We sell to saxophone, trumpet and trombone players who play amplified on stage, and they want a small microphone that clips to the bell and goes wherever they walk.
Please design a clip-on instrument microphone with an adjustable arm, its cable and the electronics it needs; we plan 20,000 a year.

1. It fits bells of thin sheet with a rolled rim up to 4.5 mm thick. The clip opens at least 8 mm at its tips, grips with at least 10 N and leaves no marks on lacquer. Valve oil and sweat must not harm it.
2. One hand puts it on. Full opening takes no more than 35 N of finger force, and a hard squeeze of 70 N does no damage.
3. No more than 70 g sits on the horn, cable aside.
4. The arm reaches 170 to 220 mm from the clip to the front of the microphone.
5. The arm swings through at least 240 degrees at the clip and bends 90 degrees in any direction. It stays where it is put, with twice its own weight in hand. The cable must not get wound up. Forcing the arm against the end of its swing with 1 N m breaks nothing.
6. It favours the instrument over the stage behind it, takes 140 dB SPL, and keeps out the knock of keys and valves.
7. It connects to any mixer by a three-pin male XLR to IEC 61076-2-103 (nose 19.0 ± 0.1 mm, bore 15.8 ± 0.1 mm) and runs on 48 V phantom power, fed through 6.81 kilohms a side.
8. Whatever need not sit on the horn is worn on a belt up to 4 mm thick, at least 1.5 m of cable away. It is at most 140 mm long, including its cable protection, so that the player can sit.
9. A 50 N tug on the cable must not reach the electrical joints.
10. Factory cost stays under 30 euros.

## Design

**Design decisions**

1. **What may hang on the horn.** The 70 g limit decides the layout. A metal XLR body with its electronics comes to about 50 g by estimate, and the clip, arm and head to about 63 g. Together they miss the limit, so the preamplifier goes on the belt.

2. **A clip for one hand.** A screw clamp would grip harder, but needs a second hand. I use two sprung levers on a pivot.
   - They open 20 degrees. The pads' tips lie 28.3 mm from the pivot, so they part by 2 × 28.3 × sin 10° = 9.8 mm.
   - The pads' heels are cut back, which leaves 5.1 mm for the rim to pass. Behind them a round recess of 5.6 mm takes the rolled bead, so the clip slides off only if the jaws are forced open.
   - The pads are NBR, which stands oil. The levers' walls stay apart when the jaws are shut, so only rubber grips the sheet; the bead can still touch the bare nylon of the recess, whose glass fibres can mark lacquer. It needs a rubber lining of about 0.5 mm, which isn't in the model yet.

3. **Grip against finger force.** The spring is 1.2 mm wire, 12 mm across, with four active coils: about 4.2 N/mm, 25 N shut and 49 N open.
   - Shut, it acts 15.6 mm from the pivot: 25 × 15.6 = 390 N mm. That is 18 N at mid-pad and 14 N at the tips.
   - Open, a finger 22 mm from the pivot would need 49 × 16.7 / 22 = 37 N, and about 40 N with friction by estimate, which is over the target.
   - A weaker spring would also weaken the jaws against prising (decision 5), so I keep this one. Instead, the tails are 33 and 32 mm long, which puts the finger 28 mm from the pivot: 40 × 22 / 28 = 31 N, friction included. The finger travels further for it, and has to press at least 40 × 22 / 35 = 25 mm out.
   - The rims of the levers' side walls meet at full opening. The spring then has about 8.0 mm at its tightest side, against 7.2 mm solid.

4. **An arm that bends any way.** Links with hinges bend in one plane each, and ball joints add turned parts. A bought gooseneck, 5.5 × 100 mm, does it in one piece. With 15 mm kept straight at each seat, 55 mm is left to bend: 105 degrees at 30 mm radius. A brass sleeve and ferrule hold its ends. From the swivel's axis the arm reaches 190 mm to its nose and 179 mm to the middle of the capsule.

5. **A swivel that holds, but gives before the jaws do.** The arm weighs about 37 g, centred some 110 mm out: 0.037 × 9.81 × 0.11 = 0.04 N m. The jaws are prised open when one pad bears at its tip and the other at its heel, at 14 N × 13 mm = 0.18 N m. The swivel's friction must lie between, and I set it to 0.13 N m.
   - Detents would fix the arm in steps, so I use friction.
   - Two disc springs press with about 75 N. At a friction coefficient of 0.2, on radii of 5.55 and 3.2 mm, that gives 75 × 0.2 × 8.75 = 131 N mm.
   - A stainless washer turns with the elbow, so that steel slides on the nylon collar, at 75 N / 31 mm² = 2.4 MPa.
   - A brass spacer carries the preload from cheek to cheek, so the jaws' hinge stays free.

6. **A cable that can't wind up.** A loop outside the swivel would catch on keys. The 2.2 mm cable runs through the pivot's 3 mm bore. A lug on the elbow meets a tooth in the collar after 270 degrees. Under 1 N m the lug takes about 250 N at 4 mm radius, on 9.4 mm² of root: 27 MPa in shear.

7. **A head that hears forwards and not through the clip.** A bought cardioid electret capsule, 9.7 × 4.5 mm, rated 145 dB SPL, needs sound at its back too.
   - Four slots in its brass case admit it. Four posts of the base hold the capsule's rim and leave the rear ports open.
   - The base is closed behind, so the hollow head isn't part of the acoustics.
   - Head and ferrule never touch: a grooved sleeve of soft NBR joins them. EPDM would swell in valve oil. NBR may damp knocks differently, so that is to be tested.

8. **A preamplifier hardly thicker than its plug.** The XLR nose sets the diameter, so everything lies in line in a 20 mm aluminium barrel: insert, 48 × 14 mm board, cap. The board is soldered between the insert's contacts, and its far end sits in a slot of the cap. One M2 screw holds belt clip, barrel and cap. With the boot it is 127 mm long.

9. **Tugs on the cable.** Crimped stops bear on the pivot's end and in the capsule's base. In the preamplifier a crimped anchor is soldered into the board by two legs. The thin leads stay slack. Alone, the anchor would hand a pull on to the solder joints between board and insert, because the board has 0.3 mm of play before it bears on the cap. A third crimped stop therefore takes the pull, over a glued washer, to a step in the cap's bore ahead of the boot's inner lip. There 50 N press on 18 mm², at 2.8 MPa. Between stop and anchor the cable bows 2.8 mm aside over 20.5 mm, which gives 2.4 × 2.8² / 20.5 = 0.9 mm of slack; the cap can shift on its screw by 0.2 mm at most.

**How each family is made at 20,000 a year**

- Levers, elbow and its cover: injection moulded in PA6-GF30. The same shapes in machined aluminium would weigh twice as much and cost a machining cycle each. They need draft, open channels and walls of about 1 to 3 mm. The elbow is moulded over the pivot.
- Head shell and cover: ABS from two-plate moulds, so no undercuts.
- Pads and isolator: compression moulded; small beads strip off the core.
- Strain relief and boot: moulded TPE on core pins.
- Pivot, spacer, nut, sleeve, ferrule, capsule base and case: turned brass, with bores that suit drills.
- Barrel and cap: turned 6061, anodised, with contact faces masked for grounding.
- Washers and belt clip: stamped. Clamp spring: coiled and ground. Insulating wrap: die cut.
- Circuit board: FR4, etched, for surface-mount parts on one side; the circuit itself is still to be drawn.
- Bought: gooseneck, capsule, screen, XLR insert, disc springs, shim, screws, crimps, cable and ties.

**Order of assembly**

1. Glue the pads on. Put the spacer in the lower lever's ears and the spring between the tails, and bring the levers in line.
2. Put the washer on the elbow's pivot and push it through. Add shim and disc springs. Pull the strain relief into the nut; screw it on with thread lock until the swivel turns at 0.13 N m.
3. Bond sleeve, gooseneck, ferrule and isolator to the elbow, one after another.
4. Thread the cable through strain relief, pivot, the elbow's loose stop, arm, isolator, head shell and capsule base; crimp the second stop on its end and solder the capsule.
5. Load screen and capsule into the case, screw in the base, pot the stop with thin glue let in from behind, and bond the base into the head shell.
6. Close the head over a slack bow of cable and bond it into the isolator. Crimp the elbow's stop and glue its cover on.
7. Slide boot, cap, clip, barrel and the third stop's washer onto the cable. Crimp that stop and the anchor with 21.4 mm of cable between them, and glue the washer to the stop; solder board, insert and leads. Slide them into the lined barrel, then fit the insert screw, the cap with glue on its step, and the clip screw.
8. Test, coil and tie.

**Check against the brief**

1. Rim: met, 5.1 mm passes. Opening: met, 9.8 mm. Grip: met, 14 N at the tips. Marks: open until the recess is lined, then to be tested. Oil and sweat: to be tested. Valve oil can swell TPE and crack ABS, so strain relief and head need grades that stand it.
2. Finger force: met by the sum, 49 × 16.7 / 28 = 29 N from the spring alone and about 31 N with friction by estimate, but only with the finger 28 mm out; to be measured. On the middle of the ribs, 24 mm out, it is missed: 40 × 22 / 24 = 37 N. The ribs must end 25 mm out, to lead the finger there. Squeeze of 70 N: to be tested; the walls stop it, not the spring.
3. Mass: about 63 g by estimate, to be weighed.
4. Reach: met, 190 mm to the nose and 179 mm to the middle of the capsule.
5. Swing: met at the clip, 270 degrees, but on a horn the bell's edge blocks part of it. Whether the 240 degrees must be free there too is still to be asked of the buyer. Bend: 105 degrees by geometry, to be tested on the bought neck. Holding: the swivel has three times the arm's moment, the jaws four, and the neck is rated 0.1 N m, against about 0.03 N m at its root by estimate; slip on lacquer is to be tested. Winding: met. Forcing with 1 N m: to be tested; I estimate 55 MPa at the lug's root with bending.
6. Level: the capsule is rated 145 dB; distortion is to be tested. Direction and knocks: to be tested. The rear chamber may resonate near 11 kHz; if that is heard, the slots have to be widened.
7. Nose and bore: met, 19.0 and 15.8 mm. Keyway and latch pocket: to be checked with the standard's gauge; the pocket leaves only 0.4 mm of wall. Phantom power: missed as yet, since the circuit isn't drawn; it is to run on about 2 mA.
8. Belt: the thickness is met, with a throat 4.4 mm deep. It is only about 21 mm long at that depth, so a wider belt is pinched, not hooked; that hold is to be tested, and the throat lengthened if the belt slips. Cable: met, about 1.7 m between clip and preamplifier. Length: met, 127 mm.
9. Tug: at the clip the pivot takes it, to be tested. In the preamplifier the third stop takes it to the cap, and 0.9 mm of slack against 0.2 mm of shift keeps it off the solder joints; whether the crimp holds 50 N is to be tested.
10. Cost: not costed, so the 30 euros stay open until parts, tools and labour are priced. Moulded levers, bought neck, capsule and insert, and glued covers serve it. The price of the glue is that a worn cable can't be changed simply.

One more weak spot: on a bell, the upper lever carries an estimated 38 MPa at the bead's recess, against about 42 MPa for a lasting load. That is too close for an estimate: the 2 mm wall there must be thickened before release.

**To be done next**

The model that follows has a bare board, without the circuit. That holds up its release, as the microphone can't run on phantom power before it is drawn.

1. Draw the circuit. From the phantom supply it has to feed the capsule 9 V at 0.2 mA, and it has to pass on the capsule's 0.25 V at 140 dB SPL without clipping.
2. Measure the finger force.
3. Pull the preamplifier's cable with 50 N.
4. Try the isolator with oil and key knocks.

design.py (build123d, millimetres) builds the pieces and their assembly, and ends with product, the parts list, where each made piece names the folder of its shop programs. Its other words: bodies: what moves as one, the first standing still; joins: how the copies of a body hold; joints: a tree, each at 0 in the pose drawn; holds_by: the pair that keeps a setting, or hand, or load; lifted: off the floor for this move; stops: copies that meet at the end of a range; springs: their two ends; cables: drawn only; order: each copy with the way it comes from, and how far; show: about six seconds of the product at work; stands: false if it is held, hung or bolted down; flexes: a piece that bends as the hinge; in_place: wound, tied or threaded where it sits; yearly: how many are made in a year; spec: the ratings, loads, sizes and flows of such a product. Part 1 of 2:

FILE: design.py
"""Clip-on gooseneck instrument microphone with an inline XLR preamplifier."""
from math import cos, degrees, radians, sin, tan

from build123d import *


PLAY, RUNNING = 0.3, 0.2  # between mouldings that pass each other, and across a moulded bearing
GLUE = 0.1  # play across a turned seat that is bonded; a moulded one has it on each side
DRAFT = 0.6

# Clamp: each lever has the pivot at its origin, its jaw toward +x and its back toward +z
TAIL, LOWER_TAIL, SHOULDER, JAW = 33, 32, 11.5, 28
LEVER_W, BACK, WEDGE = 18, 7.5, 16  # the wedge is the angle between the shut levers
LEVER_WALL, OPENING = 2, 20  # wall, and travel in degrees
LEVER_PARTING = BACK - 0.8
LOWER_RIM = 3.7  # from the pivot to the rim of the lower lever's walls
SKIRT = LOWER_RIM * cos(radians(OPENING - WEDGE)) - LOWER_TAIL * sin(radians(OPENING - WEDGE))  # the rims meet when open
RIB_START, RIB_PITCH, RIB_LENGTHS, LINE_X = 1.8, 2.8, (15, 15, 15, 13.5, 12, 10.5), -1.5
RECESS_X, RECESS_R = 9.7, 2.8  # takes the rolled bead of the bell, behind the heels of the pads
COLLAR_R, COLLAR = 6, 1
CHEEK_Y, SEAT_R, SEAT = 6, 6.5, 0.7  # inner faces of the upper lever's cheeks, and the shim's recess
EAR_R, EAR_Y, EAR_T = 5.2, CHEEK_Y - PLAY, 2.6
SPACER_D, SPACER_BORE, SPACER_L = 7.5, 6.1, 2 * CHEEK_Y  # takes the swivel's preload from cheek to cheek, so that the ears stay free
TONGUE_W, TONGUE_T, TONGUE_END = 14, 2.2, 23.5
BARB_X, BARB_L, BARB_H = 15, 3, 0.7  # under the tongue, so that the grip presses the pad onto it
PAD_W, PAD_BACK = 19, BACK + 0.4
HEEL_X, HEEL_RELIEF = 14.5, 0.6  # the open pads pass a bead of 5 mm
JAW_GAP = 0.7  # between the levers' walls, so that only the pads bear
SPRING_X, SPRING_D, SPRING_WIRE, SPRING_COILS, SPRING_FREE = -16.5, 12, 1.2, 4, 21.5  # 25 N shut, 49 N open, ends ground
CEILING = BACK - LEVER_WALL
SPRING_L = 2 * (CEILING * cos(radians(WEDGE / 2)) - SPRING_X * sin(radians(WEDGE / 2)))
SPRING_SEAT = Pos(SPRING_X, 0, CEILING) * Rot(0, 180 - WEDGE / 2, 0)

# Swivel: the pivot is measured from its end in the elbow
ELBOW_D, ELBOW_LEG, ELBOW_RING = 11, 17, 2
SOCKET_D, SOCKET_END = 10.2, 14
COVER_WALL, CHANNEL_R = 1.25, 3
SWING = (-180, 90)  # the capsule looks into the bell from about -140 to -50
WASHER_T, WASHER_BORE = 0.3, 6.1  # turns with the elbow, so that steel slides on the collar
LUG_R, LUG_H, LUG_ANGLE, LUG_AT = 4.9, 2.5, 72, 270  # stop lug for 1 N m, on the gate's side and so off the weld line
LUG_LEAN = 10  # degrees by which lug and tooth narrow in each mm from their roots
TRACK_DEPTH = LUG_H - WASHER_T + RUNNING
TOOTH_AT = LUG_AT + sum(SWING) / 2 - 180
TOOTH_ANGLE = 360 - (SWING[1] - SWING[0]) - LUG_ANGLE + LUG_LEAN * (WASHER_T + TRACK_DEPTH)
PIVOT_D, PIVOT_BORE, PIVOT_GRIP, PIVOT_CHAMFER = 6, 3, 8, 0.4
PIVOT_PITCH, PIVOT_THREAD_L, PIVOT_GROOVE = 0.5, 4.3, (5.2, 4.5, 1.5)  # the groove keys it in the elbow: diameter, start, width
PIVOT_HOLE, EAR_HOLE = PIVOT_D + RUNNING, SPACER_D + RUNNING
DISC_D, DISC_BORE, DISC_T, DISC_FREE, DISC_H = 12.5, 6.2, 0.35, 0.8, 0.7  # two rim to rim press with about 75 N
SHIM_D, SHIM_T = 12, 0.5
NUT_D, NUT_L, NUT_ROUND = 8, 5.7, 0.8  # the cap nut sets the swivel's friction to 0.13 N m, and traps the flange of the strain relief
NUT_THREAD_L, NUT_ROOM, NUT_ROOM_L, NUT_MOUTH = 3.2, 6.6, 1.6, 4.6
NUT_KNURL = 2  # a finger grip next to the lever
SHIM_AT = PIVOT_GRIP + WASHER_T + COLLAR + LEVER_W - SEAT
DISCS_AT = SHIM_AT + SHIM_T + DISC_H
NUT_AT = DISCS_AT + DISC_H
RELIEF_D, RELIEF_TIP, RELIEF_L = 5.2, 4.2, 31
RELIEF_FLANGE, RELIEF_STEP = 1.5, 16
PIVOT_L = NUT_AT + NUT_THREAD_L + NUT_ROOM_L - RELIEF_FLANGE
STOP_D, STOP_L = 4.5, 3  # crimped stops take a pull on the cable to the pivot's end, to the capsule's base and to the rear cap

# Arm
SLEEVE_D, SLEEVE_L = 7, 41
SLEEVE_GRIP, SLEEVE_BORE, SLEEVE_SEAT = 10, 4, 8
NECK_D, NECK_L, NECK_PITCH = 5.5, 100, 2
FERRULE_D, FERRULE_TIP, FERRULE_L, FERRULE_ARC = 9.8, 7, 12, 52
SPIGOT_D, SPIGOT_L, SPIGOT_BORE, BEAD_D, BEAD_L = 6.4, 5, 3.4, 7, 2
ISOLATOR_D, ISOLATOR_L, GROOVE_PITCH, GROOVE_ROOT = 11, 16, 2.1, 9.2
NECK_BORE, FERRULE_SEAT, ISOLATOR_BORE = 3.2, 7, 2.8  # the isolator keeps the cable off the ferrule's edge
NECK_RADIUS, NECK_STRAIGHT = 30, 15  # tightest bend, and what stays straight beside each seat
BEND = round(degrees((NECK_L - SLEEVE_SEAT - FERRULE_SEAT - 2 * NECK_STRAIGHT) / NECK_RADIUS))
SLEEVE_X = SOCKET_END - SLEEVE_GRIP
NECK_X = SLEEVE_X + SLEEVE_L - SLEEVE_SEAT
FERRULE_X = NECK_X + NECK_L - FERRULE_SEAT
HEAD_X = FERRULE_X + FERRULE_L + ISOLATOR_L

# Head: origin at its neck, the capsule toward +z
HEAD_L, HEAD_W, HEAD_NECK, HEAD_FLARE = 31.5, 15.5, 9.6, 12
SHELL_H, COVER_H, SEAM = 5.2, 4, 0.2
HEAD_WALL, LIP_T = 1.3, 1
BOSS_X, BOSS_D, BOSS_H = 21, 13.2, 14
CASE_D, CASE_H, CASE_MOUTH = 13, 9, 9
CASE_THREAD, CASE_PITCH, CASE_THREAD_L = 11, 0.5, 3  # a short tube thread that runs out in the slots
CASE_BORE, CASE_STEP, CASE_LIP = 9.9, 4.5, 0.6
SLOT_COUNT, SLOT_Z, SLOT_W, SLOT_R, SLOT_AT = 4, 2.7, 0.6, 8, 12.5
CAPSULE_D, CAPSULE_H, SCREEN_T, TERMINAL_R = 9.7, 4.5, 0.2, 1.3
BASE_D, BASE_GRIP, BASE_SHOULDER, BASE_THREAD_L = 10, 5, 0.2, 2.4
BASE_POCKET, BASE_FLOOR, BASE_HOLE = STOP_D + GLUE, -3, 2.4  # the cable stop is potted here, which seals the rear chamber from the head
RIM_D, RIM_BORE, RIM_GAP = 9.3, 8, 5  # four posts bear on the capsule's rim and leave its rear ports open
CAPSULE_Z = CASE_H - CASE_LIP - SCREEN_T - CAPSULE_H
WEB_Z, WEB_HOLE = BOSS_H - BASE_GRIP - PLAY, 4.4  # the web under the base guides the cable into it

# Preamplifier: along z from the mouth of the connector, the screw toward +x
NOSE_D, NOSE_L, XLR_BORE, XLR_DEPTH = 19, 15, 15.8, 16  # XLR 3-pin male, IEC 61076-2-103
KEY_W, KEY_R, LATCH_AT, LATCH_W = 3, 8.5, 3, 3  # XLR keyway and latch pocket
LATCH_R, LATCH_ARC = 9.1, 6  # the pocket lies 0.6 deeper than the keyway, in which the latch runs
PIN_D, PIN_SPACING, PIN_TIP, CUP_L, INSERT_L = 2.38, 8.12, 4.5, 6, 8  # XLR contacts
TAB_X, TAB_L = 7.5, 3  # ground lug of the insert
BARREL_D, BARREL_L = 20, 76
BARREL_BORE, BARREL_STEP = 17.3, 25
SCREW_Z, SCREW_D, SCREW_HEAD = 19, 1.6, 3
SCREW_L, SCREW_HEAD_H, SCREW_HOLE, SCREW_SINK = 5, 1, 1.8, 3.6  # ISO 2009
CAP_FIT, CAP_SPIGOT = BARREL_BORE - 0.1, 8  # the cap slides in without turning
CLIP_SCREW, CLIP_SCREW_L, CLIP_PITCH, CLIP_HOLE, CLIP_HEAD, CLIP_HEAD_H = 2, 5, 0.4, 2.2, 4, 1.6  # ISO 7045
CLIP_SCREW_Z = BARREL_L - CAP_SPIGOT / 2  # one screw holds clip, barrel and cap together
CAP_D, CAP_L, CAP_TIP, CAP_ARC, CAP_BEAD = 20.4, 26, 14, 84, 1.2
CAP_BORE, CAP_HOLE, CAP_WALL = 10.5, 7, 2
CAP_STEP, CAP_ROOM, STOP_WASHER_T, CABLE_BOW = 20, 9, 0.8, 3  # the step takes the cable stop's washer, ahead of the boot's lip; the bow keeps a pull off the board
BOOT_L, BOOT_FLANGE = 25, 2
BOOT_STEP, CABLE_ROOM = 12, 3.2
BOARD_L, BOARD_W, BOARD_T = 48, 14, 1.2
BOARD_X, BOARD_Z = -PIN_D / 2 - BOARD_T / 2, XLR_DEPTH + INSERT_L + 0.2
GUIDE_W, GUIDE_END = BOARD_T + PLAY, BOARD_Z + BOARD_L + PLAY - BARREL_L  # a slot in the cap carries the board's far end
WIRE_X, WIRE_PITCH, WIRE_HOLE = 39, 3, 0.9
ANCHOR_X, ANCHOR_D, ANCHOR_L, LEG_D = 45, 3.2, 5, 0.8  # crimped on jacket and shield and soldered in the board, against push and twist
WRAP_T, WRAP_L, WRAP_ANGLE = 0.25, BARREL_L - CAP_SPIGOT - BARREL_STEP - 0.5, 356
CLIP_T, CLIP_R, BAND_W, BAND_ANGLE = 0.6, 3.6, 13, 159
BAND_Z = BARREL_L - BAND_W - 0.3
BAND_R = BARREL_D / 2 - 0.1  # drawn into the barrel, on which it springs open
SPINE_ANGLE, BLADE_W = 62, 7
BLADE = ((0, 0), (2.5, 0), (6.5, 4.5), (31, 4.5), (37.5, -1), (46, 5))  # corners, along the barrel and off it: a throat for a 4 mm belt, a hook and a lead-in
BAND_FREE, BLADE_FREE = 8, 4  # degrees by which each is bent further than it sits; the blade presses with 3 N
CABLE_D, TIE_D, TIE_R = 2.2, 1.2, 3.3

# Turned outlines, as (diameter, z)
SPIGOT = ((SPIGOT_D, 0), (SPIGOT_D, SPIGOT_L - BEAD_L - 0.3), (BEAD_D, SPIGOT_L - BEAD_L), (BEAD_D, SPIGOT_L - 1), (SPIGOT_D - 0.4, SPIGOT_L))  # of ferrule and head
NUT_DOME = ((NUT_D, NUT_L - NUT_ROUND), (NUT_D - 2 * NUT_ROUND, NUT_L, -NUT_ROUND))
SLEEVE_OUTLINE = ((SLEEVE_D, 0), (SLEEVE_D, SLEEVE_L - 0.2), (SLEEVE_D - 0.4, SLEEVE_L))
CASE_OUTLINE = ((CASE_D - 0.4, 0), (CASE_D, 0.2), (CASE_D, CASE_H - 0.3), (CASE_D - 0.6, CASE_H))
CASE_INSIDE = ((CASE_THREAD - CASE_PITCH, CASE_STEP - 0.8), (CASE_BORE, CASE_STEP), (CASE_BORE, CASE_H - CASE_LIP), (CASE_MOUTH, CASE_H - CASE_LIP))
BASE_SPIGOT = ((BASE_D - 0.6, -BASE_GRIP), (BASE_D, 0.3 - BASE_GRIP), (BASE_D, BASE_SHOULDER))
BASE_OUTLINE = ((CASE_THREAD, BASE_SHOULDER), (CASE_THREAD, BASE_THREAD_L - 0.35), (CASE_THREAD - 0.7, BASE_THREAD_L), (RIM_D, BASE_THREAD_L), (RIM_D, CAPSULE_Z))
BARREL_OUTLINE = ((NOSE_D - 0.6, 0), (NOSE_D, 0.3), (NOSE_D, NOSE_L), (BARREL_D - 0.4, NOSE_L), (BARREL_D, NOSE_L + 0.2))
XLR_MOUTH = ((XLR_BORE + 0.6, 0), (XLR_BORE, 0.3))
BARREL_MOUTH = ((BARREL_BORE + 0.6, BARREL_L), (BARREL_BORE, BARREL_L - 0.3))
CAP_LEAD = ((CAP_FIT - 1, -CAP_SPIGOT), (CAP_FIT, 0.5 - CAP_SPIGOT), (CAP_FIT, 0))
CAP_OUTLINE = ((CAP_D - 0.2, 0), (CAP_D + 0.2, 0.2), (CAP_D + 0.2, CAP_BEAD), (CAP_D - 0.6, CAP_BEAD + 0.4), (CAP_D, CAP_BEAD + 1), (CAP_D, 3), (CAP_TIP, CAP_L, -CAP_ARC))

# The thrust washer's notch for the lug
NOTCH_CORNER = 0.3
WASHER_NOTCH = [(r * cos(radians(a)), r * sin(radians(a))) for r, k in ((2, -2), *[(LUG_R + RUNNING, k) for k in range(-2, 3)], (2, 2))
                for a in [k * (LUG_ANGLE + 4) / 4 - LUG_AT]]

LOW = (Align.CENTER, Align.CENTER, Align.MIN)
FROM_X = (Align.MIN, Align.CENTER)


def turned(*profile):
    """A solid about z through (diameter, z) points; a third number is the radius of the arc that ends there."""
    with BuildPart() as part:
        with BuildSketch(Plane.XZ):
            with BuildLine():
                for (d0, z0, *_), (d1, z1, *arc) in zip(profile, profile[1:] + profile[:1]):
                    RadiusArc((d0 / 2, z0), (d1 / 2, z1), *arc) if arc else Line((d0 / 2, z0), (d1 / 2, z1))
            make_face()
        revolve(axis=Axis.Z)
    return part.part


def ring(outer, inner, height, z=0):
    return turned((inner, z), (outer, z), (outer, z + height), (inner, z + height))


def sector(inner, outer, middle, angle):
    with BuildSketch() as sketch:
        with BuildLine():
            ends = [CenterArc((0, 0), r, middle - angle / 2, angle) for r in (inner, outer)]
            Line(ends[0] @ 0, ends[1] @ 0)
            Line(ends[0] @ 1, ends[1] @ 1)
        make_face()
    return sketch.sketch


def jaw_z(x):
    """Height of the plane in which the pads meet."""
    return x * tan(radians(WEDGE / 2))


def tongue_barb():
    under = LEVER_PARTING - TONGUE_T
    with BuildPart() as barb:
        with BuildSketch(Plane.XZ):
            Polygon((BARB_X, under), (BARB_X, under - BARB_H), (BARB_X + 0.5, under - BARB_H), (BARB_X + BARB_L, under), align=None)
        extrude(amount=TONGUE_W / 2, both=True)
    return barb.part


def stop_tooth(outer, middle, root, height):
    """A tooth beside the z axis, whose flanks lean in from the angle at its root."""
    with BuildPart() as tooth:
        for z in (0, height):
            with BuildSketch(Plane.XY.offset(z)):
                add(sector(PIVOT_D / 2 - 0.5, outer, middle, root - LUG_LEAN * z))
        loft()
    return tooth.part


def lever_blank(tail, side_view, cheeks=False):
    """The ribbed channel, tongue and spring seat that both levers have."""
    with BuildPart() as lever:
        with BuildSketch(Plane.XY.offset(LEVER_PARTING)) as plan:
            with Locations((-tail, 0)):
                Rectangle(tail + SHOULDER, LEVER_W, align=FROM_X)
            fillet(plan.vertices().group_by(Axis.X)[0], 1.2)
        extrude(amount=BACK - LEVER_PARTING, taper=DRAFT)
        fillet(lever.edges().group_by(Axis.Z)[-1], 0.7)
        extrude(plan.sketch, amount=-2 * BACK, taper=DRAFT)
        with BuildSketch(Plane.XY.offset(CEILING)):
            with Locations((LEVER_WALL - tail, 0)):
                RectangleRounded(tail + SHOULDER - 2 * LEVER_WALL, LEVER_W - 2 * LEVER_WALL, 0.8, align=FROM_X)
            if cheeks:  # the walls thicken round the pivot
                with PolarLocations(CHEEK_Y + 1, 2, 90):
                    Trapezoid(2 * COLLAR_R + 5, 2, 45, rotation=90, mode=Mode.SUBTRACT)
        extrude(amount=-2 * BACK, taper=-DRAFT, mode=Mode.SUBTRACT)
        fillet(lever.edges().filter_by_position(Axis.Z, CEILING - 0.01, CEILING + 0.01), 0.5)
        with BuildSketch(Plane.XZ):
            add(side_view)
        extrude(amount=LEVER_W, both=True, mode=Mode.INTERSECT)
        with BuildSketch(Plane.XY.offset(LEVER_PARTING)) as tongue:
            with Locations((SHOULDER - 1, 0)):
                Rectangle(TONGUE_END - SHOULDER + 1, TONGUE_W, align=FROM_X)
            fillet(tongue.vertices().group_by(Axis.X)[-1], 1.5)
        extrude(amount=-TONGUE_T)
        add(tongue_barb())
        with Locations(SPRING_SEAT):  # square to the spring, with a boss that guides it
            seat, boss = SPRING_D + PLAY, SPRING_D - 2 * SPRING_WIRE - 0.4
            add(turned((0, 0), (seat, 0), (seat + 0.6, 1), (0, 1)), mode=Mode.SUBTRACT)
            add(turned((0, -1), (seat + 0.6, -1), (seat, 0), (boss, 0), (boss - 1.2, 2.5), (boss - 3.2, 2.5), (boss - 4.2, 0), (0, 0)))
        for i, length in enumerate(RIB_LENGTHS):
            with BuildSketch(Plane.XY.offset(BACK)):
                with Locations((RIB_START - tail + i * RIB_PITCH, 0)):
                    SlotOverall(length, 0.9, rotation=90)
            extrude(amount=0.25, taper=30)
        with Locations((LINE_X, 0, BACK)):
            Box(0.4, RIB_LENGTHS[0], 0.2)  # fine line across the back
    return lever.part


def bead_recess():
    return Pos(RECESS_X, 0, jaw_z(RECESS_X)) * Rot(90, 0, 0) * ring(2 * RECESS_R, 0, 2 * LEVER_W, -LEVER_W)


def make_upper_lever():
    with BuildSketch() as side:
        Polygon((-2 * JAW, JAW), (-2 * JAW, -SKIRT), (COLLAR_R - 0.3, -SKIRT), (COLLAR_R + 0.2, jaw_z(RECESS_X)), (JAW, jaw_z(JAW)), (JAW, JAW), align=None)
        Circle(COLLAR_R)
    with BuildPart() as lever:
        add(lever_blank(TAIL, side.sketch, cheeks=True))
        add(bead_recess(), mode=Mode.SUBTRACT)
        with BuildSketch(Plane.XZ.offset(LEVER_W / 2 - 1)):
            Circle(COLLAR_R)
        extrude(amount=1 + COLLAR)
        with BuildSketch(Plane.XZ.offset(SEAT - LEVER_W / 2)):
            Circle(SEAT_R)
        extrude(amount=-LEVER_WALL, mode=Mode.SUBTRACT)
        with Locations(Plane.XZ.offset(LEVER_W / 2 + COLLAR - TRACK_DEPTH).location):  # the elbow's lug runs here, against a tooth
            add(ring(2 * (LUG_R + RUNNING), 0, TRACK_DEPTH), mode=Mode.SUBTRACT)
            add(stop_tooth(LUG_R + 0.6, TOOTH_AT, TOOTH_ANGLE, TRACK_DEPTH))
        Cylinder(PIVOT_HOLE / 2, 2 * LEVER_W, rotation=(90, 0, 0), mode=Mode.SUBTRACT)
    return lever.part


def make_lower_lever():
    with BuildSketch() as side:
        Polygon((-2 * JAW, JAW), (-2 * JAW, LOWER_RIM), (0, LOWER_RIM), (COLLAR_R, jaw_z(COLLAR_R) + JAW_GAP), (JAW, jaw_z(JAW) + JAW_GAP), (JAW, JAW), align=None)
    with BuildPart() as lever:
        add(lever_blank(LOWER_TAIL, side.sketch))
        with BuildSketch(Plane.XZ.offset(EAR_Y), mode=Mode.PRIVATE) as ear:
            apex, spread = EAR_R / sin(radians(40)), tan(radians(40))
            Polygon((0, -apex), *[(s * (apex + LOWER_RIM) * spread, z) for s, z in ((1, LOWER_RIM), (1, CEILING + 1), (-1, CEILING + 1), (-1, LOWER_RIM))], align=None)
            fillet(ear.vertices().sort_by(Axis.Y)[0], EAR_R)
        with BuildPart():
            extrude(ear.sketch, amount=-2 * EAR_Y)
            with BuildSketch(Plane.XY.offset(CEILING + 1)):
                with GridLocations(0, 2 * EAR_Y - EAR_T, 1, 2):
                    Rectangle(JAW, EAR_T)
            extrude(amount=-2 * BACK, taper=DRAFT, mode=Mode.INTERSECT)
        for plane in (Plane.XZ, -Plane.XZ):  # room for the upper lever's cheeks
            with BuildSketch(plane.offset(EAR_Y)):
                Circle(COLLAR_R + 0.4)
            extrude(amount=LEVER_W, mode=Mode.SUBTRACT)
        add(bead_recess(), mode=Mode.SUBTRACT)
        Cylinder(EAR_HOLE / 2, 2 * LEVER_W, rotation=(90, 0, 0), mode=Mode.SUBTRACT)
    return lever.part

def make_jaw_pad():
    with BuildPart() as pad:
        for x, width, back in ((SHOULDER, PAD_W, PAD_BACK), (JAW, PAD_W - 1, PAD_BACK - 0.2)):
            with BuildSketch(Plane.YZ.offset(x)):
                with Locations((0, (back + jaw_z(x)) / 2)):
                    RectangleRounded(width, back - jaw_z(x), 1.4)
        loft()
        fillet(pad.edges().group_by(Axis.X)[-1], 0.8)
        with BuildSketch(Plane.XZ):
            Polygon((SHOULDER, 0), (HEEL_X, 0), (HEEL_X, jaw_z(HEEL_X)), (SHOULDER, jaw_z(SHOULDER) + HEEL_RELIEF), align=None)
        extrude(amount=PAD_W, both=True, mode=Mode.SUBTRACT)
        with Locations((SHOULDER, 0, LEVER_PARTING - TONGUE_T)):  # room for glue above and beside the tongue
            Box(TONGUE_END - SHOULDER + PLAY, TONGUE_W + 2 * GLUE, TONGUE_T + GLUE, align=(*FROM_X, Align.MIN), mode=Mode.SUBTRACT)
        add(tongue_barb(), mode=Mode.SUBTRACT)
    return pad.part


def make_clamp_spring():
    return ring(SPRING_D, SPRING_D - 2 * SPRING_WIRE, SPRING_L)


def make_spacer():
    return ring(SPACER_D, SPACER_BORE, SPACER_L)


def make_pivot():
    d, z, width = PIVOT_GROOVE
    with BuildPart() as pivot:
        add(ring(PIVOT_D, PIVOT_BORE, PIVOT_L))
        chamfer(pivot.edges().filter_by(GeomType.CIRCLE).group_by(SortBy.RADIUS)[-1].sort_by(Axis.Z)[-1], PIVOT_CHAMFER)
        add(ring(PIVOT_D + 1, d, width, z), mode=Mode.SUBTRACT)
    return pivot.part

def make_thrust_washer():
    with BuildPart() as washer:
        with BuildSketch():
            Circle(COLLAR_R)
            Circle(WASHER_BORE / 2, mode=Mode.SUBTRACT)
            with BuildSketch(mode=Mode.SUBTRACT) as notch:
                Polygon(*WASHER_NOTCH, align=None)
                fillet(notch.vertices(), NOTCH_CORNER)
        extrude(amount=WASHER_T)
    return washer.part


def make_pivot_nut():
    with BuildPart() as nut:
        add(turned((PIVOT_D, 0), (NUT_D, 0), *NUT_DOME, (NUT_MOUTH, NUT_L), (NUT_MOUTH, NUT_THREAD_L), (PIVOT_D, NUT_THREAD_L)))
        add(ring(NUT_ROOM, 0, NUT_ROOM_L, NUT_THREAD_L), mode=Mode.SUBTRACT)
    return nut.part


def elbow_leg(r, length):
    """A rod along +y with a ball end about the origin."""
    return Rot(-90, 0, 180) * turned((0, -r), (2 * r, 0, -r), (2 * r, length), (0, length))


def make_elbow():
    behind = (Align.MAX, Align.MAX, Align.CENTER)
    hub = ELBOW_LEG - PIVOT_GRIP
    with BuildPart(mode=Mode.PRIVATE) as cover_room:
        with Locations((0, ELBOW_LEG - ELBOW_RING)):
            Box(ELBOW_D, 2 * ELBOW_LEG, 2 * ELBOW_D, align=behind)
        add(elbow_leg(ELBOW_D / 2 - COVER_WALL - GLUE, ELBOW_LEG), mode=Mode.SUBTRACT)
        with Locations((-1, hub)):  # leaves a lip for the cover
            Box(ELBOW_D, 2 * ELBOW_LEG, 2 * ELBOW_D, align=behind)
    with BuildPart() as elbow:
        add(elbow_leg(ELBOW_D / 2, ELBOW_LEG))
        with BuildSketch(Plane.YZ):
            Circle(SOCKET_D / 2 + 0.1)
        extrude(amount=SOCKET_END, taper=DRAFT)
        fillet(elbow.edges(Select.NEW), 2.5)
        fillet(elbow.edges().group_by(Axis.X)[-1], 0.9)
        add(cover_room.part, mode=Mode.SUBTRACT)
        add(elbow_leg(CHANNEL_R, hub), mode=Mode.SUBTRACT)
        with BuildSketch(Plane.YZ):
            Circle(CHANNEL_R)
            Rectangle(hub, 2 * CHANNEL_R, align=FROM_X)
        extrude(amount=-ELBOW_D, mode=Mode.SUBTRACT)
        with BuildSketch(Plane.XZ.offset(STOP_L + PLAY - hub)):  # rib behind the cable stop
            add(sector(CABLE_D / 2 + PLAY, CHANNEL_R + 0.5, 0, 180))
        extrude(amount=1)
        with Locations(Rot(0, 90, 0)):
            add(turned((0, 0), (SLEEVE_BORE - 0.2, 0), (SLEEVE_BORE, SLEEVE_X), (SLEEVE_D + 2 * GLUE, SLEEVE_X), (SLEEVE_D + 4 * GLUE, SOCKET_END), (0, SOCKET_END)), mode=Mode.SUBTRACT)
        with Locations(PIVOT_IN_ELBOW * Pos(0, 0, PIVOT_GRIP)):
            add(stop_tooth(LUG_R, -LUG_AT, LUG_ANGLE, LUG_H))
        with Locations(PIVOT_IN_ELBOW):
            add([make_pivot(), ring(PIVOT_BORE, 0, PIVOT_L)], mode=Mode.SUBTRACT)
    return elbow.part


def make_elbow_cover():
    with BuildPart() as cover:
        add(elbow_leg(ELBOW_D / 2, ELBOW_LEG - ELBOW_RING - GLUE))
        add(elbow_leg(ELBOW_D / 2 - COVER_WALL, ELBOW_LEG), mode=Mode.SUBTRACT)
        split(bisect_by=Plane.YZ, keep=Keep.BOTTOM)
        chamfer(cover.faces().sort_by(Axis.X)[-1].edges().filter_by(lambda e: (e @ 0.5).Y < -ELBOW_D / 2 + 0.1 or abs((e @ 0.5).Z) > ELBOW_D / 2 - 0.1), 0.2)
    return cover.part


def make_strain_relief():
    # Straight, as it is moulded; the cable bends it a little
    flange, out = NUT_ROOM - 0.1, NUT_AT + NUT_L - PIVOT_L
    return turned((PIVOT_BORE - 0.2, 0), (flange, 0), (flange, RELIEF_FLANGE), (NUT_MOUTH, RELIEF_FLANGE), (NUT_MOUTH, out), (RELIEF_D, out), (RELIEF_TIP, RELIEF_L),
                  (CABLE_D, RELIEF_L), (CABLE_D + 0.3, RELIEF_STEP), (PIVOT_BORE - 0.45, RELIEF_STEP))


def make_sleeve():
    seat = SLEEVE_L - SLEEVE_SEAT
    return turned((SLEEVE_BORE, 0), *SLEEVE_OUTLINE, (NECK_D + GLUE, SLEEVE_L), (NECK_D + GLUE, seat), (SLEEVE_BORE, seat))


def make_gooseneck():
    turn = ((NECK_D - 0.7, 0), (NECK_D, 0.4), (NECK_D, NECK_PITCH - 0.4))
    wound = [(d, z + k * NECK_PITCH) for k in range(NECK_L // NECK_PITCH) for d, z in turn]
    return turned((NECK_BORE, 0), *wound, (NECK_D - 0.7, NECK_L), (NECK_BORE, NECK_L))


def make_ferrule():
    return turned((NECK_D + GLUE, 0), (FERRULE_TIP, 0), (FERRULE_D, FERRULE_L, -FERRULE_ARC), *[(d, FERRULE_L + z) for d, z in SPIGOT],
                  (SPIGOT_BORE, FERRULE_L + SPIGOT_L), (SPIGOT_BORE, FERRULE_SEAT), (NECK_D + GLUE, FERRULE_SEAT))


def make_isolator():
    half = [*SPIGOT, (ISOLATOR_BORE, SPIGOT_L + 0.5)]
    with BuildPart() as isolator:
        add(turned(*half[::-1], (ISOLATOR_D - 0.6, 0), (ISOLATOR_D, 0.3), (ISOLATOR_D, ISOLATOR_L - 0.3, 150), (ISOLATOR_D - 0.6, ISOLATOR_L), *[(d, ISOLATOR_L - z) for d, z in half]))
        with Locations(*[(0, 0, ISOLATOR_L / 2 + k * GROOVE_PITCH) for k in (-1, 0, 1)]):
            add(turned((ISOLATOR_D + 1, -0.7), (ISOLATOR_D + 1, 0.7), (GROOVE_ROOT, 0.4), (GROOVE_ROOT, -0.4)), mode=Mode.SUBTRACT)
    return isolator.part


def head_plan(inset=0):
    nose = HEAD_L - HEAD_W / 2
    side = ((0, HEAD_NECK / 2), (HEAD_FLARE, HEAD_W / 2), (nose, HEAD_W / 2))
    with BuildSketch() as plan:
        Polygon(*[(x, -y) for x, y in side], *side[::-1], align=None)
        fillet(plan.vertices().group_by(Axis.X)[1], 30)
        with Locations((nose, 0)):
            Circle(HEAD_W / 2)
        offset(amount=-inset)
    return plan.sketch


def head_dome(inset, height, radius):
    with BuildPart() as dome:
        with BuildSketch():
            add(head_plan(inset))
        extrude(amount=height, taper=2)
        fillet(dome.edges().group_by(Axis.Z)[-1].sort_by(Axis.X)[1:], radius)
        if not inset:  # the seam shows as a fine groove
            chamfer(dome.edges().group_by(Axis.Z)[0].sort_by(Axis.X)[1:], SEAM)
    return dome.part


def head_half(outside, inside):
    """Hollows one half of the head and gives it half of the spigot."""
    with BuildPart() as half:
        add(outside)
        with Locations(Rot(0, -90, 0)):
            add(turned((0, -1), (SPIGOT_D, -1), *SPIGOT[1:], (0, SPIGOT_L)))
            add(ring(SPIGOT_BORE, 0, 2 * SPIGOT_L, -SPIGOT_L), mode=Mode.SUBTRACT)
        split(bisect_by=Plane.XY)
        add(inside, mode=Mode.SUBTRACT)
    return half.part


def make_head_shell():
    with BuildPart() as outside:
        add(head_dome(0, SHELL_H, 2.8))
        with Locations((BOSS_X, 0)):
            Cone(BOSS_D / 2 + 0.25, BOSS_D / 2, BOSS_H, align=LOW)
        fillet(outside.edges(Select.NEW).filter_by(lambda e: e.center().Z > 1), 2.5)
    with BuildPart() as shell:
        add(head_half(outside.part, head_dome(HEAD_WALL, SHELL_H - HEAD_WALL, 1.5)))
        with Locations((BOSS_X, 0)):
            seat, under = BASE_D + 2 * GLUE, WEB_Z - HEAD_WALL
            add(turned((0, 0), (seat + 0.2, 0), (seat, under), (WEB_HOLE, under), (WEB_HOLE, WEB_Z), (seat, WEB_Z), (seat + 0.1, BOSS_H), (0, BOSS_H)), mode=Mode.SUBTRACT)
    return shell.part


def make_head_cover():
    lip = HEAD_WALL + GLUE
    with BuildPart() as cover:
        add(head_half(head_dome(0, COVER_H, 3.4), head_dome(lip + LIP_T, COVER_H - HEAD_WALL, 1.8)))
        with BuildSketch():  # locating lip
            add(head_plan(lip))
            add(head_plan(lip + LIP_T), mode=Mode.SUBTRACT)
            Rectangle(2 * SPIGOT_L, HEAD_W, mode=Mode.SUBTRACT)
        extrude(amount=1.2, dir=(0, 0, -1))
    return cover.part


def make_capsule_case():
    with BuildPart() as case:
        add(turned((CASE_THREAD, 0), *CASE_OUTLINE, (CASE_MOUTH, CASE_H), *CASE_INSIDE[::-1], (CASE_THREAD - CASE_PITCH, CASE_THREAD_L), (CASE_THREAD, CASE_THREAD_L)))
        with BuildSketch(Plane.XY.offset(SLOT_Z)):  # rear sound entries
            with PolarLocations(SLOT_AT, SLOT_COUNT):
                Circle(SLOT_R)
        extrude(amount=SLOT_W, mode=Mode.SUBTRACT)
    return case.part


def make_capsule_base():
    with BuildPart() as base:
        add(turned((0, -BASE_GRIP), *BASE_SPIGOT, *BASE_OUTLINE, (0, CAPSULE_Z)))
        for d, floor in ((RIM_BORE, BASE_THREAD_L), (BASE_POCKET, BASE_FLOOR), (BASE_HOLE, -BASE_GRIP)):
            add(ring(d, 0, CASE_H, floor), mode=Mode.SUBTRACT)
        with Locations((0, 0, BASE_THREAD_L)):
            for turn in (0, 90):
                Box(CASE_D, RIM_GAP, CASE_H, rotation=(0, 0, turn), align=LOW, mode=Mode.SUBTRACT)
    return base.part


def make_screen():
    return ring(CAPSULE_D, 0, SCREEN_T)


def make_capsule():
    with BuildPart() as capsule:
        Cylinder(CAPSULE_D / 2, CAPSULE_H, align=LOW)
        fillet(capsule.edges().filter_by(GeomType.CIRCLE), 0.2)
        with PolarLocations(TERMINAL_R, 3):  # ground, drain, source
            Cylinder(0.6, 0.4)
        with Locations((0, 0, 0), (0, 0, CAPSULE_H)):  # rear and front sound ports
            with PolarLocations(3.2, 6):
                Cylinder(0.5, 0.6, mode=Mode.SUBTRACT)
    return capsule.part


def make_barrel():
    with BuildPart() as barrel:
        add(turned(*BARREL_OUTLINE, (BARREL_D, BARREL_L), *BARREL_MOUTH, (BARREL_BORE, BARREL_STEP), (XLR_BORE, BARREL_STEP), *XLR_MOUTH[::-1]))
        with Locations((LATCH_R - LATCH_ARC, 0, LATCH_AT)):
            Cylinder(LATCH_ARC, LATCH_W, align=LOW, mode=Mode.SUBTRACT)
        Box(KEY_R, KEY_W, BARREL_STEP, align=(*FROM_X, Align.MIN), mode=Mode.SUBTRACT)
        with Locations(SCREW_SEAT):
            CounterSinkHole(SCREW_HOLE / 2, SCREW_SINK / 2, depth=3, counter_sink_angle=90)
        with Locations(CLIP_SEAT):
            Hole(CLIP_HOLE / 2, depth=CLIP_SCREW_L)
    return barrel.part


def make_rear_cap():
    with BuildPart() as cap:
        add(turned((CAP_BORE, -CAP_SPIGOT), *CAP_LEAD, *CAP_OUTLINE, (CAP_HOLE, CAP_L), (CAP_HOLE, CAP_L - CAP_WALL), (CAP_ROOM, CAP_L - CAP_WALL), (CAP_ROOM, CAP_STEP), (CAP_BORE, CAP_STEP)))
        with Locations((BOARD_X, 0, GUIDE_END)):
            Box(GUIDE_W, CAP_D, CAP_SPIGOT, align=(Align.CENTER, Align.CENTER, Align.MAX), mode=Mode.SUBTRACT)
        with Locations(Pos(0, 0, -BARREL_L) * CLIP_SEAT):
            Hole(CLIP_SCREW / 2, depth=CLIP_SCREW_L + 1)
    return cap.part


def make_boot():
    # Straight, as it is moulded; the cable bends it a little
    inside = -CAP_WALL - BOOT_FLANGE
    return turned((CABLE_ROOM + 0.3, inside), (CAP_HOLE, inside), (CAP_HOLE + 1.6, -CAP_WALL - 0.5), (CAP_HOLE + 1.6, -CAP_WALL), (CAP_HOLE, -CAP_WALL), (CAP_HOLE, 0),
                  (CAP_TIP - 0.6, 0), (CAP_TIP, 0.3), (CAP_TIP, BOOT_FLANGE), (7.6, 7), (6.8, 8.2, 3), (4.2, BOOT_L),
                  (CABLE_D, BOOT_L), (CABLE_D + 0.3, BOOT_STEP), (CABLE_ROOM, BOOT_STEP))


def make_belt_clip():
    r = BAND_R
    corner, touch = r * tan(radians(SPINE_ANGLE / 2)), Vector(-r * cos(radians(SPINE_ANGLE)), r * sin(radians(SPINE_ANGLE)))
    with BuildPart() as clip:
        with BuildSketch() as band:
            with BuildLine():
                FilletPolyline(touch, (-r, corner), (-r, -corner), (touch.X, -touch.Y), radius=CLIP_R)
                ThreePointArc(touch, (r, 0), (touch.X, -touch.Y))
            inside = make_face()
            offset(amount=CLIP_T)
            add(inside, mode=Mode.SUBTRACT)
            add(sector(1, 2 * r, 0, 360 - 2 * BAND_ANGLE), mode=Mode.SUBTRACT)
        extrude(amount=BAND_W)
        fillet(clip.edges().filter_by(lambda e: abs(e.length - CLIP_T) < 0.01), 1)
        with BuildSketch(Plane.XZ):
            with BuildLine() as blade:
                FilletPolyline(*[(-r - CLIP_T / 2 - off, -along) for along, off in BLADE], radius=CLIP_R + CLIP_T / 2)
            trace(blade.line, line_width=CLIP_T)
        extrude(amount=BLADE_W / 2, both=True)
        fillet(clip.edges().filter_by(lambda e: abs(e.length - CLIP_T) < 0.01).group_by(Axis.Z)[0], 2)
        with Locations(Pos(0, 0, -BAND_Z) * CLIP_SEAT):
            Hole(CLIP_HOLE / 2, depth=1)
    return clip.part


def make_clip_screw():
    with BuildPart() as screw:
        add(turned((0, -CLIP_SCREW_L), (CLIP_SCREW, -CLIP_SCREW_L), (CLIP_SCREW, 0), (CLIP_HEAD, 0), (CLIP_HEAD, 0.7), (2.4, CLIP_HEAD_H, -1.5), (0, CLIP_HEAD_H)))
        with Locations((0, 0, CLIP_HEAD_H)):
            for turn in (0, 90):
                Box(2, 0.5, 2, rotation=(0, 0, turn), mode=Mode.SUBTRACT)
    return screw.part


def make_insert_pin():
    with BuildPart() as pin:
        add(ring(PIN_D, 0, XLR_DEPTH + INSERT_L + CUP_L - PIN_TIP, PIN_TIP))
        fillet(pin.edges().group_by(Axis.Z)[0], 1)
    return pin.part


def make_ground_tab():
    with BuildPart() as tab:
        with Locations((KEY_R, 0, XLR_DEPTH)):  # the tapped block is the insert's key; the screw draws it onto the bare keyway
            Box(4.5, KEY_W - 0.1, INSERT_L, align=(Align.MAX, Align.CENTER, Align.MIN))
        with Locations((TAB_X, 0, XLR_DEPTH + INSERT_L)):  # solder lug
            Box(0.4, KEY_W - 0.1, TAB_L, align=LOW)
        with Locations(SCREW_SEAT):
            Hole(SCREW_D / 2, depth=SCREW_L + 1)
    return tab.part


def make_insert_body():
    with BuildPart() as body:
        add(ring(XLR_BORE - 0.1, 0, INSERT_L, XLR_DEPTH))
        add(make_ground_tab(), mode=Mode.SUBTRACT)
        with Locations(*PINS):
            add(make_insert_pin(), mode=Mode.SUBTRACT)
        with Locations(SCREW_SEAT):
            Hole(SCREW_D / 2, depth=SCREW_L + 1)
    return body.part


def make_insert_screw():
    with BuildPart() as screw:
        add(turned((0, -SCREW_L), (SCREW_D, -SCREW_L), (SCREW_D, -SCREW_HEAD_H), (SCREW_HEAD, (SCREW_HEAD - SCREW_SINK) / 2), (SCREW_HEAD, 0), (0, 0)))
        Box(SCREW_HEAD + 1, 0.4, 0.8, rotation=(0, 0, 55), mode=Mode.SUBTRACT)
    return screw.part


def make_board():
    with BuildPart() as board:
        with BuildSketch():
            Rectangle(BOARD_L, BOARD_W, align=FROM_X)
            with Locations(*WIRE_HOLES, *ANCHOR_HOLES, LINK_HOLE):
                Circle(WIRE_HOLE / 2, mode=Mode.SUBTRACT)
        extrude(amount=BOARD_T)
    return board.part

def make_wrap():
    with BuildPart() as wrap:
        with BuildSketch():
            add(sector(BARREL_BORE / 2 - WRAP_T, BARREL_BORE / 2, 180, WRAP_ANGLE))
        extrude(amount=WRAP_L)
    return wrap.part


def make_cable_anchor():
    with BuildPart() as anchor:
        with BuildSketch(Plane.YZ):
            Circle(ANCHOR_D / 2)
            Circle(CABLE_D / 2, mode=Mode.SUBTRACT)
        extrude(amount=ANCHOR_L / 2, both=True)
        with BuildSketch():
            with GridLocations(0, ANCHOR_D, 1, 2):
                Circle(LEG_D / 2)
        extrude(amount=-ANCHOR_D / 2 - BOARD_T - 0.8)
    return anchor.part


def make_cable_stop():
    return ring(STOP_D, CABLE_D, STOP_L, -STOP_L)


def make_stop_washer():
    return ring(CAP_BORE - PLAY, CABLE_D + PLAY, STOP_WASHER_T)


def make_shim():
    return ring(SHIM_D, PIVOT_D + 0.05, SHIM_T)


def make_disc_spring():
    return turned((DISC_D, 0), (DISC_D, DISC_T), (DISC_BORE, DISC_FREE), (DISC_BORE, DISC_FREE - DISC_T))


def make_twist_tie():
    turns = [(a / 480 - 0.75) * 2 for a in range(0, 631, 45)]
    wound = [(x, -TIE_R * sin(radians(45 * k)), TIE_R * cos(radians(45 * k))) for k, x in enumerate(turns)]
    with BuildPart() as tie:
        with BuildLine() as wire:
            Spline((-12, 12.5, 1), (-7, 8, 3.2), (-3, 3, 4.2), *wound, (1.3, 2.6, 3.4), (0.3, 0.6, 5.2), (-2.5, 0.6, 5.6), (-5, 4.5, 5.2), (-8.5, 12.5, 4.2))
        with BuildSketch(Plane(wire.line @ 0, z_dir=wire.line % 0)):
            Circle(TIE_D / 2)
        sweep()
    return tie.part


# Places within a group
PIVOT_IN_ELBOW = Pos(0, ELBOW_LEG - PIVOT_GRIP) * Rot(-90, 0, 0)
SCREW_SEAT = Pos(BARREL_D / 2, 0, SCREW_Z) * Rot(0, 90, 0)
CLIP_SEAT = Pos(-BAND_R - CLIP_T, 0, CLIP_SCREW_Z) * Rot(0, -90, 0)
PINS = ((0, -PIN_SPACING / 2), (0, PIN_SPACING / 2), (-PIN_D - BOARD_T, 0))
WIRE_HOLES = [(WIRE_X, k * WIRE_PITCH) for k in (0, -1, 1)]  # shield, drain, source
ANCHOR_HOLES = [(ANCHOR_X, k * ANCHOR_D / 2) for k in (-1, 1)]
LINK_HOLE = (CUP_L + 1, BOARD_W / 2 - 1.5)  # for the wire from the ground tab

ALONG_X = Rot(0, 90, 0)
UPPER = Pos(0, 0, 16.7) * Rot(0, 3.8, 0)

LOWER = UPPER * Rot(0, -WEDGE, 0) * Rot(180, 0, 0)
ARM = UPPER * Pos(0, -LEVER_W / 2 - COLLAR - WASHER_T - ELBOW_LEG)
PIVOT = ARM * PIVOT_IN_ELBOW
HEAD = ARM * Pos(HEAD_X, 0) * Rot(8, 0, 0)
CASE = HEAD * Pos(BOSS_X, 0, BOSS_H)
PREAMP = Pos(153.5, 6.8, 15.4) * Rot(0, 0, -6) * Rot(0, -3.5, 0) * Rot(57, 0, 0) * Rot(0, -90, 0)
BOARD = PREAMP * Location(Plane((BOARD_X - BOARD_T / 2, 0, BOARD_Z), x_dir=(0, 0, 1), z_dir=(1, 0, 0)))
ANCHOR = BOARD * Pos(ANCHOR_X, 0, BOARD_T + ANCHOR_D / 2)
BOOT = PREAMP * Pos(0, 0, BARREL_L + CAP_L)
CAP_STOP = PREAMP * Pos(0, 0, BARREL_L + CAP_STEP - STOP_WASHER_T)
TIES = ((-56, 58), (104, -6))
TIE_Z = TIE_R + TIE_D / 2
COIL = (TIES[0], (-67, 42), (-50, 18), (-4, -1), (48, -10), (84, -12), TIES[1], (110, 8), (95, 27), (47, 45), (-4, 57), (-32, 62))

if __name__ == "__main__":
    pad = make_jaw_pad()
    assembly = Compound(children=[
        UPPER * make_upper_lever(),  # Upper lever-1
        LOWER * make_lower_lever(),  # Lower lever-1
        *[lever * pad for lever in (UPPER, LOWER)],  # Jaw pad
        UPPER * SPRING_SEAT * make_clamp_spring(),  # Clamp spring-1
        PIVOT * make_pivot(),  # Pivot-1
        UPPER * Rot(90, 0, 0) * Pos(0, 0, -SPACER_L / 2) * make_spacer(),  # Spacer-1
        PIVOT * Pos(0, 0, PIVOT_GRIP) * make_thrust_washer(),  # Thrust washer-1
        PIVOT * Pos(0, 0, SHIM_AT) * make_shim(),  # Shim-1
        *[PIVOT * Pos(0, 0, DISCS_AT) * Rot(flip, 0, 0) * make_disc_spring() for flip in (180, 0)],  # Disc spring
        PIVOT * Pos(0, 0, NUT_AT) * make_pivot_nut(),  # Pivot nut-1
        PIVOT * Pos(0, 0, PIVOT_L) * make_strain_relief(),  # Strain relief-1
        *[place * make_cable_stop() for place in (PIVOT, CASE * Pos(0, 0, BASE_FLOOR + STOP_L), CAP_STOP)],  # Cable stop
        ARM * make_elbow(),  # Elbow-1
        ARM * make_elbow_cover(),  # Elbow cover-1
        ARM * Pos(SLEEVE_X, 0) * ALONG_X * make_sleeve(),  # Sleeve-1
        ARM * Pos(NECK_X, 0) * ALONG_X * make_gooseneck(),  # Gooseneck-1
        ARM * Pos(FERRULE_X, 0) * ALONG_X * make_ferrule(),  # Ferrule-1
        ARM * Pos(HEAD_X - ISOLATOR_L, 0) * ALONG_X * make_isolator(),  # Isolator-1
        HEAD * make_head_shell(),  # Head shell-1
        HEAD * Rot(180, 0, 0) * make_head_cover(),  # Head cover-1
        CASE * make_capsule_base(),  # Capsule base-1
        CASE * make_capsule_case(),  # Capsule case-1
        CASE * Pos(0, 0, CAPSULE_Z) * make_capsule(),  # Capsule-1
        CASE * Pos(0, 0, CAPSULE_Z + CAPSULE_H) * make_screen(),  # Screen-1
        PREAMP * make_barrel(),  # Barrel-1
        PREAMP * Pos(0, 0, BARREL_L) * make_rear_cap(),  # Rear cap-1
        PREAMP * Pos(0, 0, BAND_Z) * make_belt_clip(),  # Belt clip-1
        PREAMP * CLIP_SEAT * make_clip_screw(),  # Clip screw-1
        PREAMP * make_insert_body(),  # Insert body-1
        *[PREAMP * Pos(*spot) * make_insert_pin() for spot in PINS],  # Insert pin
        PREAMP * make_ground_tab(),  # Ground tab-1
        PREAMP * SCREW_SEAT * make_insert_screw(),  # Insert screw-1
        PREAMP * Pos(0, 0, BARREL_STEP + 0.1) * make_wrap(),  # Insulating wrap-1
        BOARD * make_board(),  # Circuit board-1
        BOOT * make_boot(),  # Boot-1
        CAP_STOP * make_stop_washer(),  # Stop washer-1
        ANCHOR * make_cable_anchor(),  # Cable anchor-1
        *[Pos(*spot, TIE_Z) * Rot(0, 0, turn) * make_twist_tie() for spot, turn in zip(TIES, (218, 38))],  # Twist tie
    ])


def at(place, *point):
    return [round(v, 2) for v in (place * Pos(*point)).position]


def way(place, *direction):
    return [round(v, 4) for v in (place * Pos(*direction)).position - place.position]


def made(folder, material, finish, **more):
    return {"folder": folder, "material": material, "finish": finish, **more}


def bought(name, material, finish, **more):
    return {"bought": name, "material": material, "finish": finish, **more}


def thread(male, d, pitch, start, end):
    return [{"male": male, "d": d, "pitch": pitch, "from": start, "to": end}]


def put(copies, place, direction, travel):
    return {"put": copies.split(", "), "from": way(place, *direction), "travel": travel}


def on(body, place, point, direction):
    return [body, at(place, *point), way(place, *direction)]


def coiled():
    points = []
    for n in range(3 * len(COIL) + COIL.index(TIES[1]) + 3):
        lap, i = divmod(n, len(COIL))
        ahead = (Vector(COIL[(i + 1) % len(COIL)]) - Vector(COIL[i])).normalized() + (Vector(COIL[i]) - Vector(COIL[i - 1])).normalized()
        side, z = (1.5 - lap) * CABLE_D, CABLE_D / 2
        if COIL[i] in TIES:
            side, z = (0.5 - lap // 2) * CABLE_D, TIE_Z + (0.5 if lap in (0, 3) else -0.5) * CABLE_D
        points.append(on("clamp", Plane((*COIL[i], z), x_dir=ahead, z_dir=(0, 0, 1)).location, (0, -side, 0), (1, 0, 0)))
    return points


FORE, BACKWARD, UP, DOWN = (1, 0, 0), (-1, 0, 0), (0, 0, 1), (0, 0, -1)
NECK_MIDDLE = at(ARM, NECK_X + NECK_L / 2, 0, 0)
JACKET_ENDS = (0, 0, BASE_FLOOR + STOP_L), (-ANCHOR_L / 2, 0, 0)  # in the capsule's base and on the board
CABLE = [
    on("head", CASE, JACKET_ENDS[0], DOWN), on("head", HEAD, (BOSS_X, 0, WEB_Z - HEAD_WALL), DOWN), on("head", HEAD, (BOSS_X - 6, 0, -1.2), BACKWARD), on("head", HEAD, (HEAD_WALL, 0, 0), BACKWARD),
    on("head", ARM, (FERRULE_X, 0, 0), BACKWARD), ["arm", NECK_MIDDLE], on("arm", ARM, (NECK_X + SLEEVE_SEAT, 0, 0), BACKWARD),
    on("arm", ARM, (SLEEVE_X, 0, 0), BACKWARD), on("arm", ARM, (0, SLEEVE_X, 0), (0, 1, 0)), on("arm", PIVOT, (0, 0, PIVOT_L + RELIEF_L), UP),
    ["clamp", [4, 61, 20], [0, 1, 0.5]], ["clamp", [-4, 78, 28], [-1, 0.5, 0]], ["clamp", [-27, 75, 20], [-1, -0.3, -0.4]], ["clamp", [-47, 68, 10], [-1, -0.8, -0.6]],
    *coiled(), ["clamp", [68, 28, 1.1], [-1, -0.2, 0]], ["clamp", [45, 19, 1.1], [-1, -0.1, 0]], ["clamp", [28, 20, 1.1], [-1, 0.1, 0]],
    on("clamp", BOOT, (0, 0, BOOT_L), DOWN), on("clamp", BOOT, (0, 0, -CAP_WALL - BOOT_FLANGE), DOWN),
    on("clamp", CAP_STOP, (0, 0, -STOP_L), DOWN), on("clamp", CAP_STOP, (CABLE_BOW, 0, -STOP_L - 10), DOWN), on("clamp", ANCHOR, (ANCHOR_L / 2, 0, 0), BACKWARD), on("clamp", ANCHOR, JACKET_ENDS[1], BACKWARD),
]
COLOURS = ("copper", "red plastic", "white plastic")  # shield, drain, source
LEADS = [{"d": 0.7, "finish": colour, "through": through} for k, colour in enumerate(COLOURS) for through in (
    [on("head", CASE, JACKET_ENDS[0], UP), on("head", CASE * Rot(0, 0, 120 * k), (TERMINAL_R, 0, CAPSULE_Z - 0.2), UP)],
    [on("clamp", ANCHOR, JACKET_ENDS[1], BACKWARD), on("clamp", BOARD, (*WIRE_HOLES[k], BOARD_T), DOWN)])]
GROUND_LINK = {"d": 0.6, "finish": "tin", "through": [
    on("clamp", PREAMP, (TAB_X, 0, BOARD_Z + TAB_L - 1), UP), on("clamp", BOARD, (*LINK_HOLE, BOARD_T), DOWN)]}
XLR_INSERT = "XLR 3-pin male connector insert with solder cups and ground tab"
XLR_PINS = [f"Insert pin-{n}" for n in (1, 2, 3)]

product = {
    "name": "Clip-on gooseneck instrument microphone",
    "yearly": 20000,
    "pieces": {
        "Upper lever": made("upper_lever", "PA6-GF30", "black plastic"),
        "Lower lever": made("lower_lever", "PA6-GF30", "black plastic"),
        "Jaw pad": made("jaw_pad", "rubber NBR", "black rubber"),
        "Clamp spring": made("clamp_spring", "spring steel", "blackened steel"),
        "Pivot": made("pivot", "brass C360", "brass", threads=thread(True, PIVOT_D, PIVOT_PITCH, [0, 0, PIVOT_L - PIVOT_THREAD_L], [0, 0, PIVOT_L])),
        "Spacer": made("spacer", "brass C360", "brass"),
        "Thrust washer": made("thrust_washer", "stainless steel 304", "stainless steel"),
        "Shim": bought("shim ring 6 x 12 x 0.5, steel, DIN 988", "steel", "blackened steel"),
        "Disc spring": bought("disc spring DIN 2093 C, 12.5 x 6.2 x 0.35, 151 N", "spring steel", "blackened steel", flexible=True),
        "Pivot nut": made("pivot_nut", "brass C360", "black paint", threads=thread(False, PIVOT_D, PIVOT_PITCH, [0, 0, 0], [0, 0, NUT_THREAD_L])),
        "Strain relief": made("strain_relief", "TPE", "black rubber"),
        "Cable stop": bought("crimp sleeve 4.5 x 3 for 2.2 mm cable", "brass", "tin"),
        "Stop washer": made("stop_washer", "stainless steel 304", "stainless steel"),
        "Elbow": made("elbow", "PA6-GF30", "black plastic"),
        "Elbow cover": made("elbow_cover", "PA6-GF30", "black plastic"),
        "Sleeve": made("sleeve", "brass C360", "black paint"),
        "Gooseneck": bought("gooseneck 5.5 mm x 100, plain ends, holds 0.1 N m", "steel", "blackened steel", grams=11),
        "Ferrule": made("ferrule", "brass C360", "black paint"),
        "Isolator": made("isolator", "rubber NBR", "black rubber"),
        "Head shell": made("head_shell", "ABS", "black plastic"),
        "Head cover": made("head_cover", "ABS", "black plastic"),
        "Capsule base": made("capsule_base", "brass C360", "brass", threads=thread(True, CASE_THREAD, CASE_PITCH, [0, 0, BASE_SHOULDER], [0, 0, BASE_THREAD_L])),
        "Capsule case": made("capsule_case", "brass C360", "black paint", threads=thread(False, CASE_THREAD, CASE_PITCH, [0, 0, 0], [0, 0, CASE_THREAD_L])),
        "Capsule": bought("high-level electret microphone capsule 9.7 x 4.5, cardioid, three solder pads, 9 V 0.2 mA, -58 dBV/Pa, 145 dB SPL", "aluminium", "aluminium", grams=0.6),
        "Screen": bought("stainless wire mesh disc 9.7 x 0.2", "stainless steel", "stainless steel", grams=0.05),
        "Barrel": made("barrel", "aluminium 6061-T6", "black anodised"),
        "Rear cap": made("rear_cap", "aluminium 6061-T6", "black anodised", threads=thread(False, CLIP_SCREW, CLIP_PITCH, *[[-d / 2, 0, CLIP_SCREW_Z - BARREL_L] for d in (CAP_FIT, CAP_BORE)])),
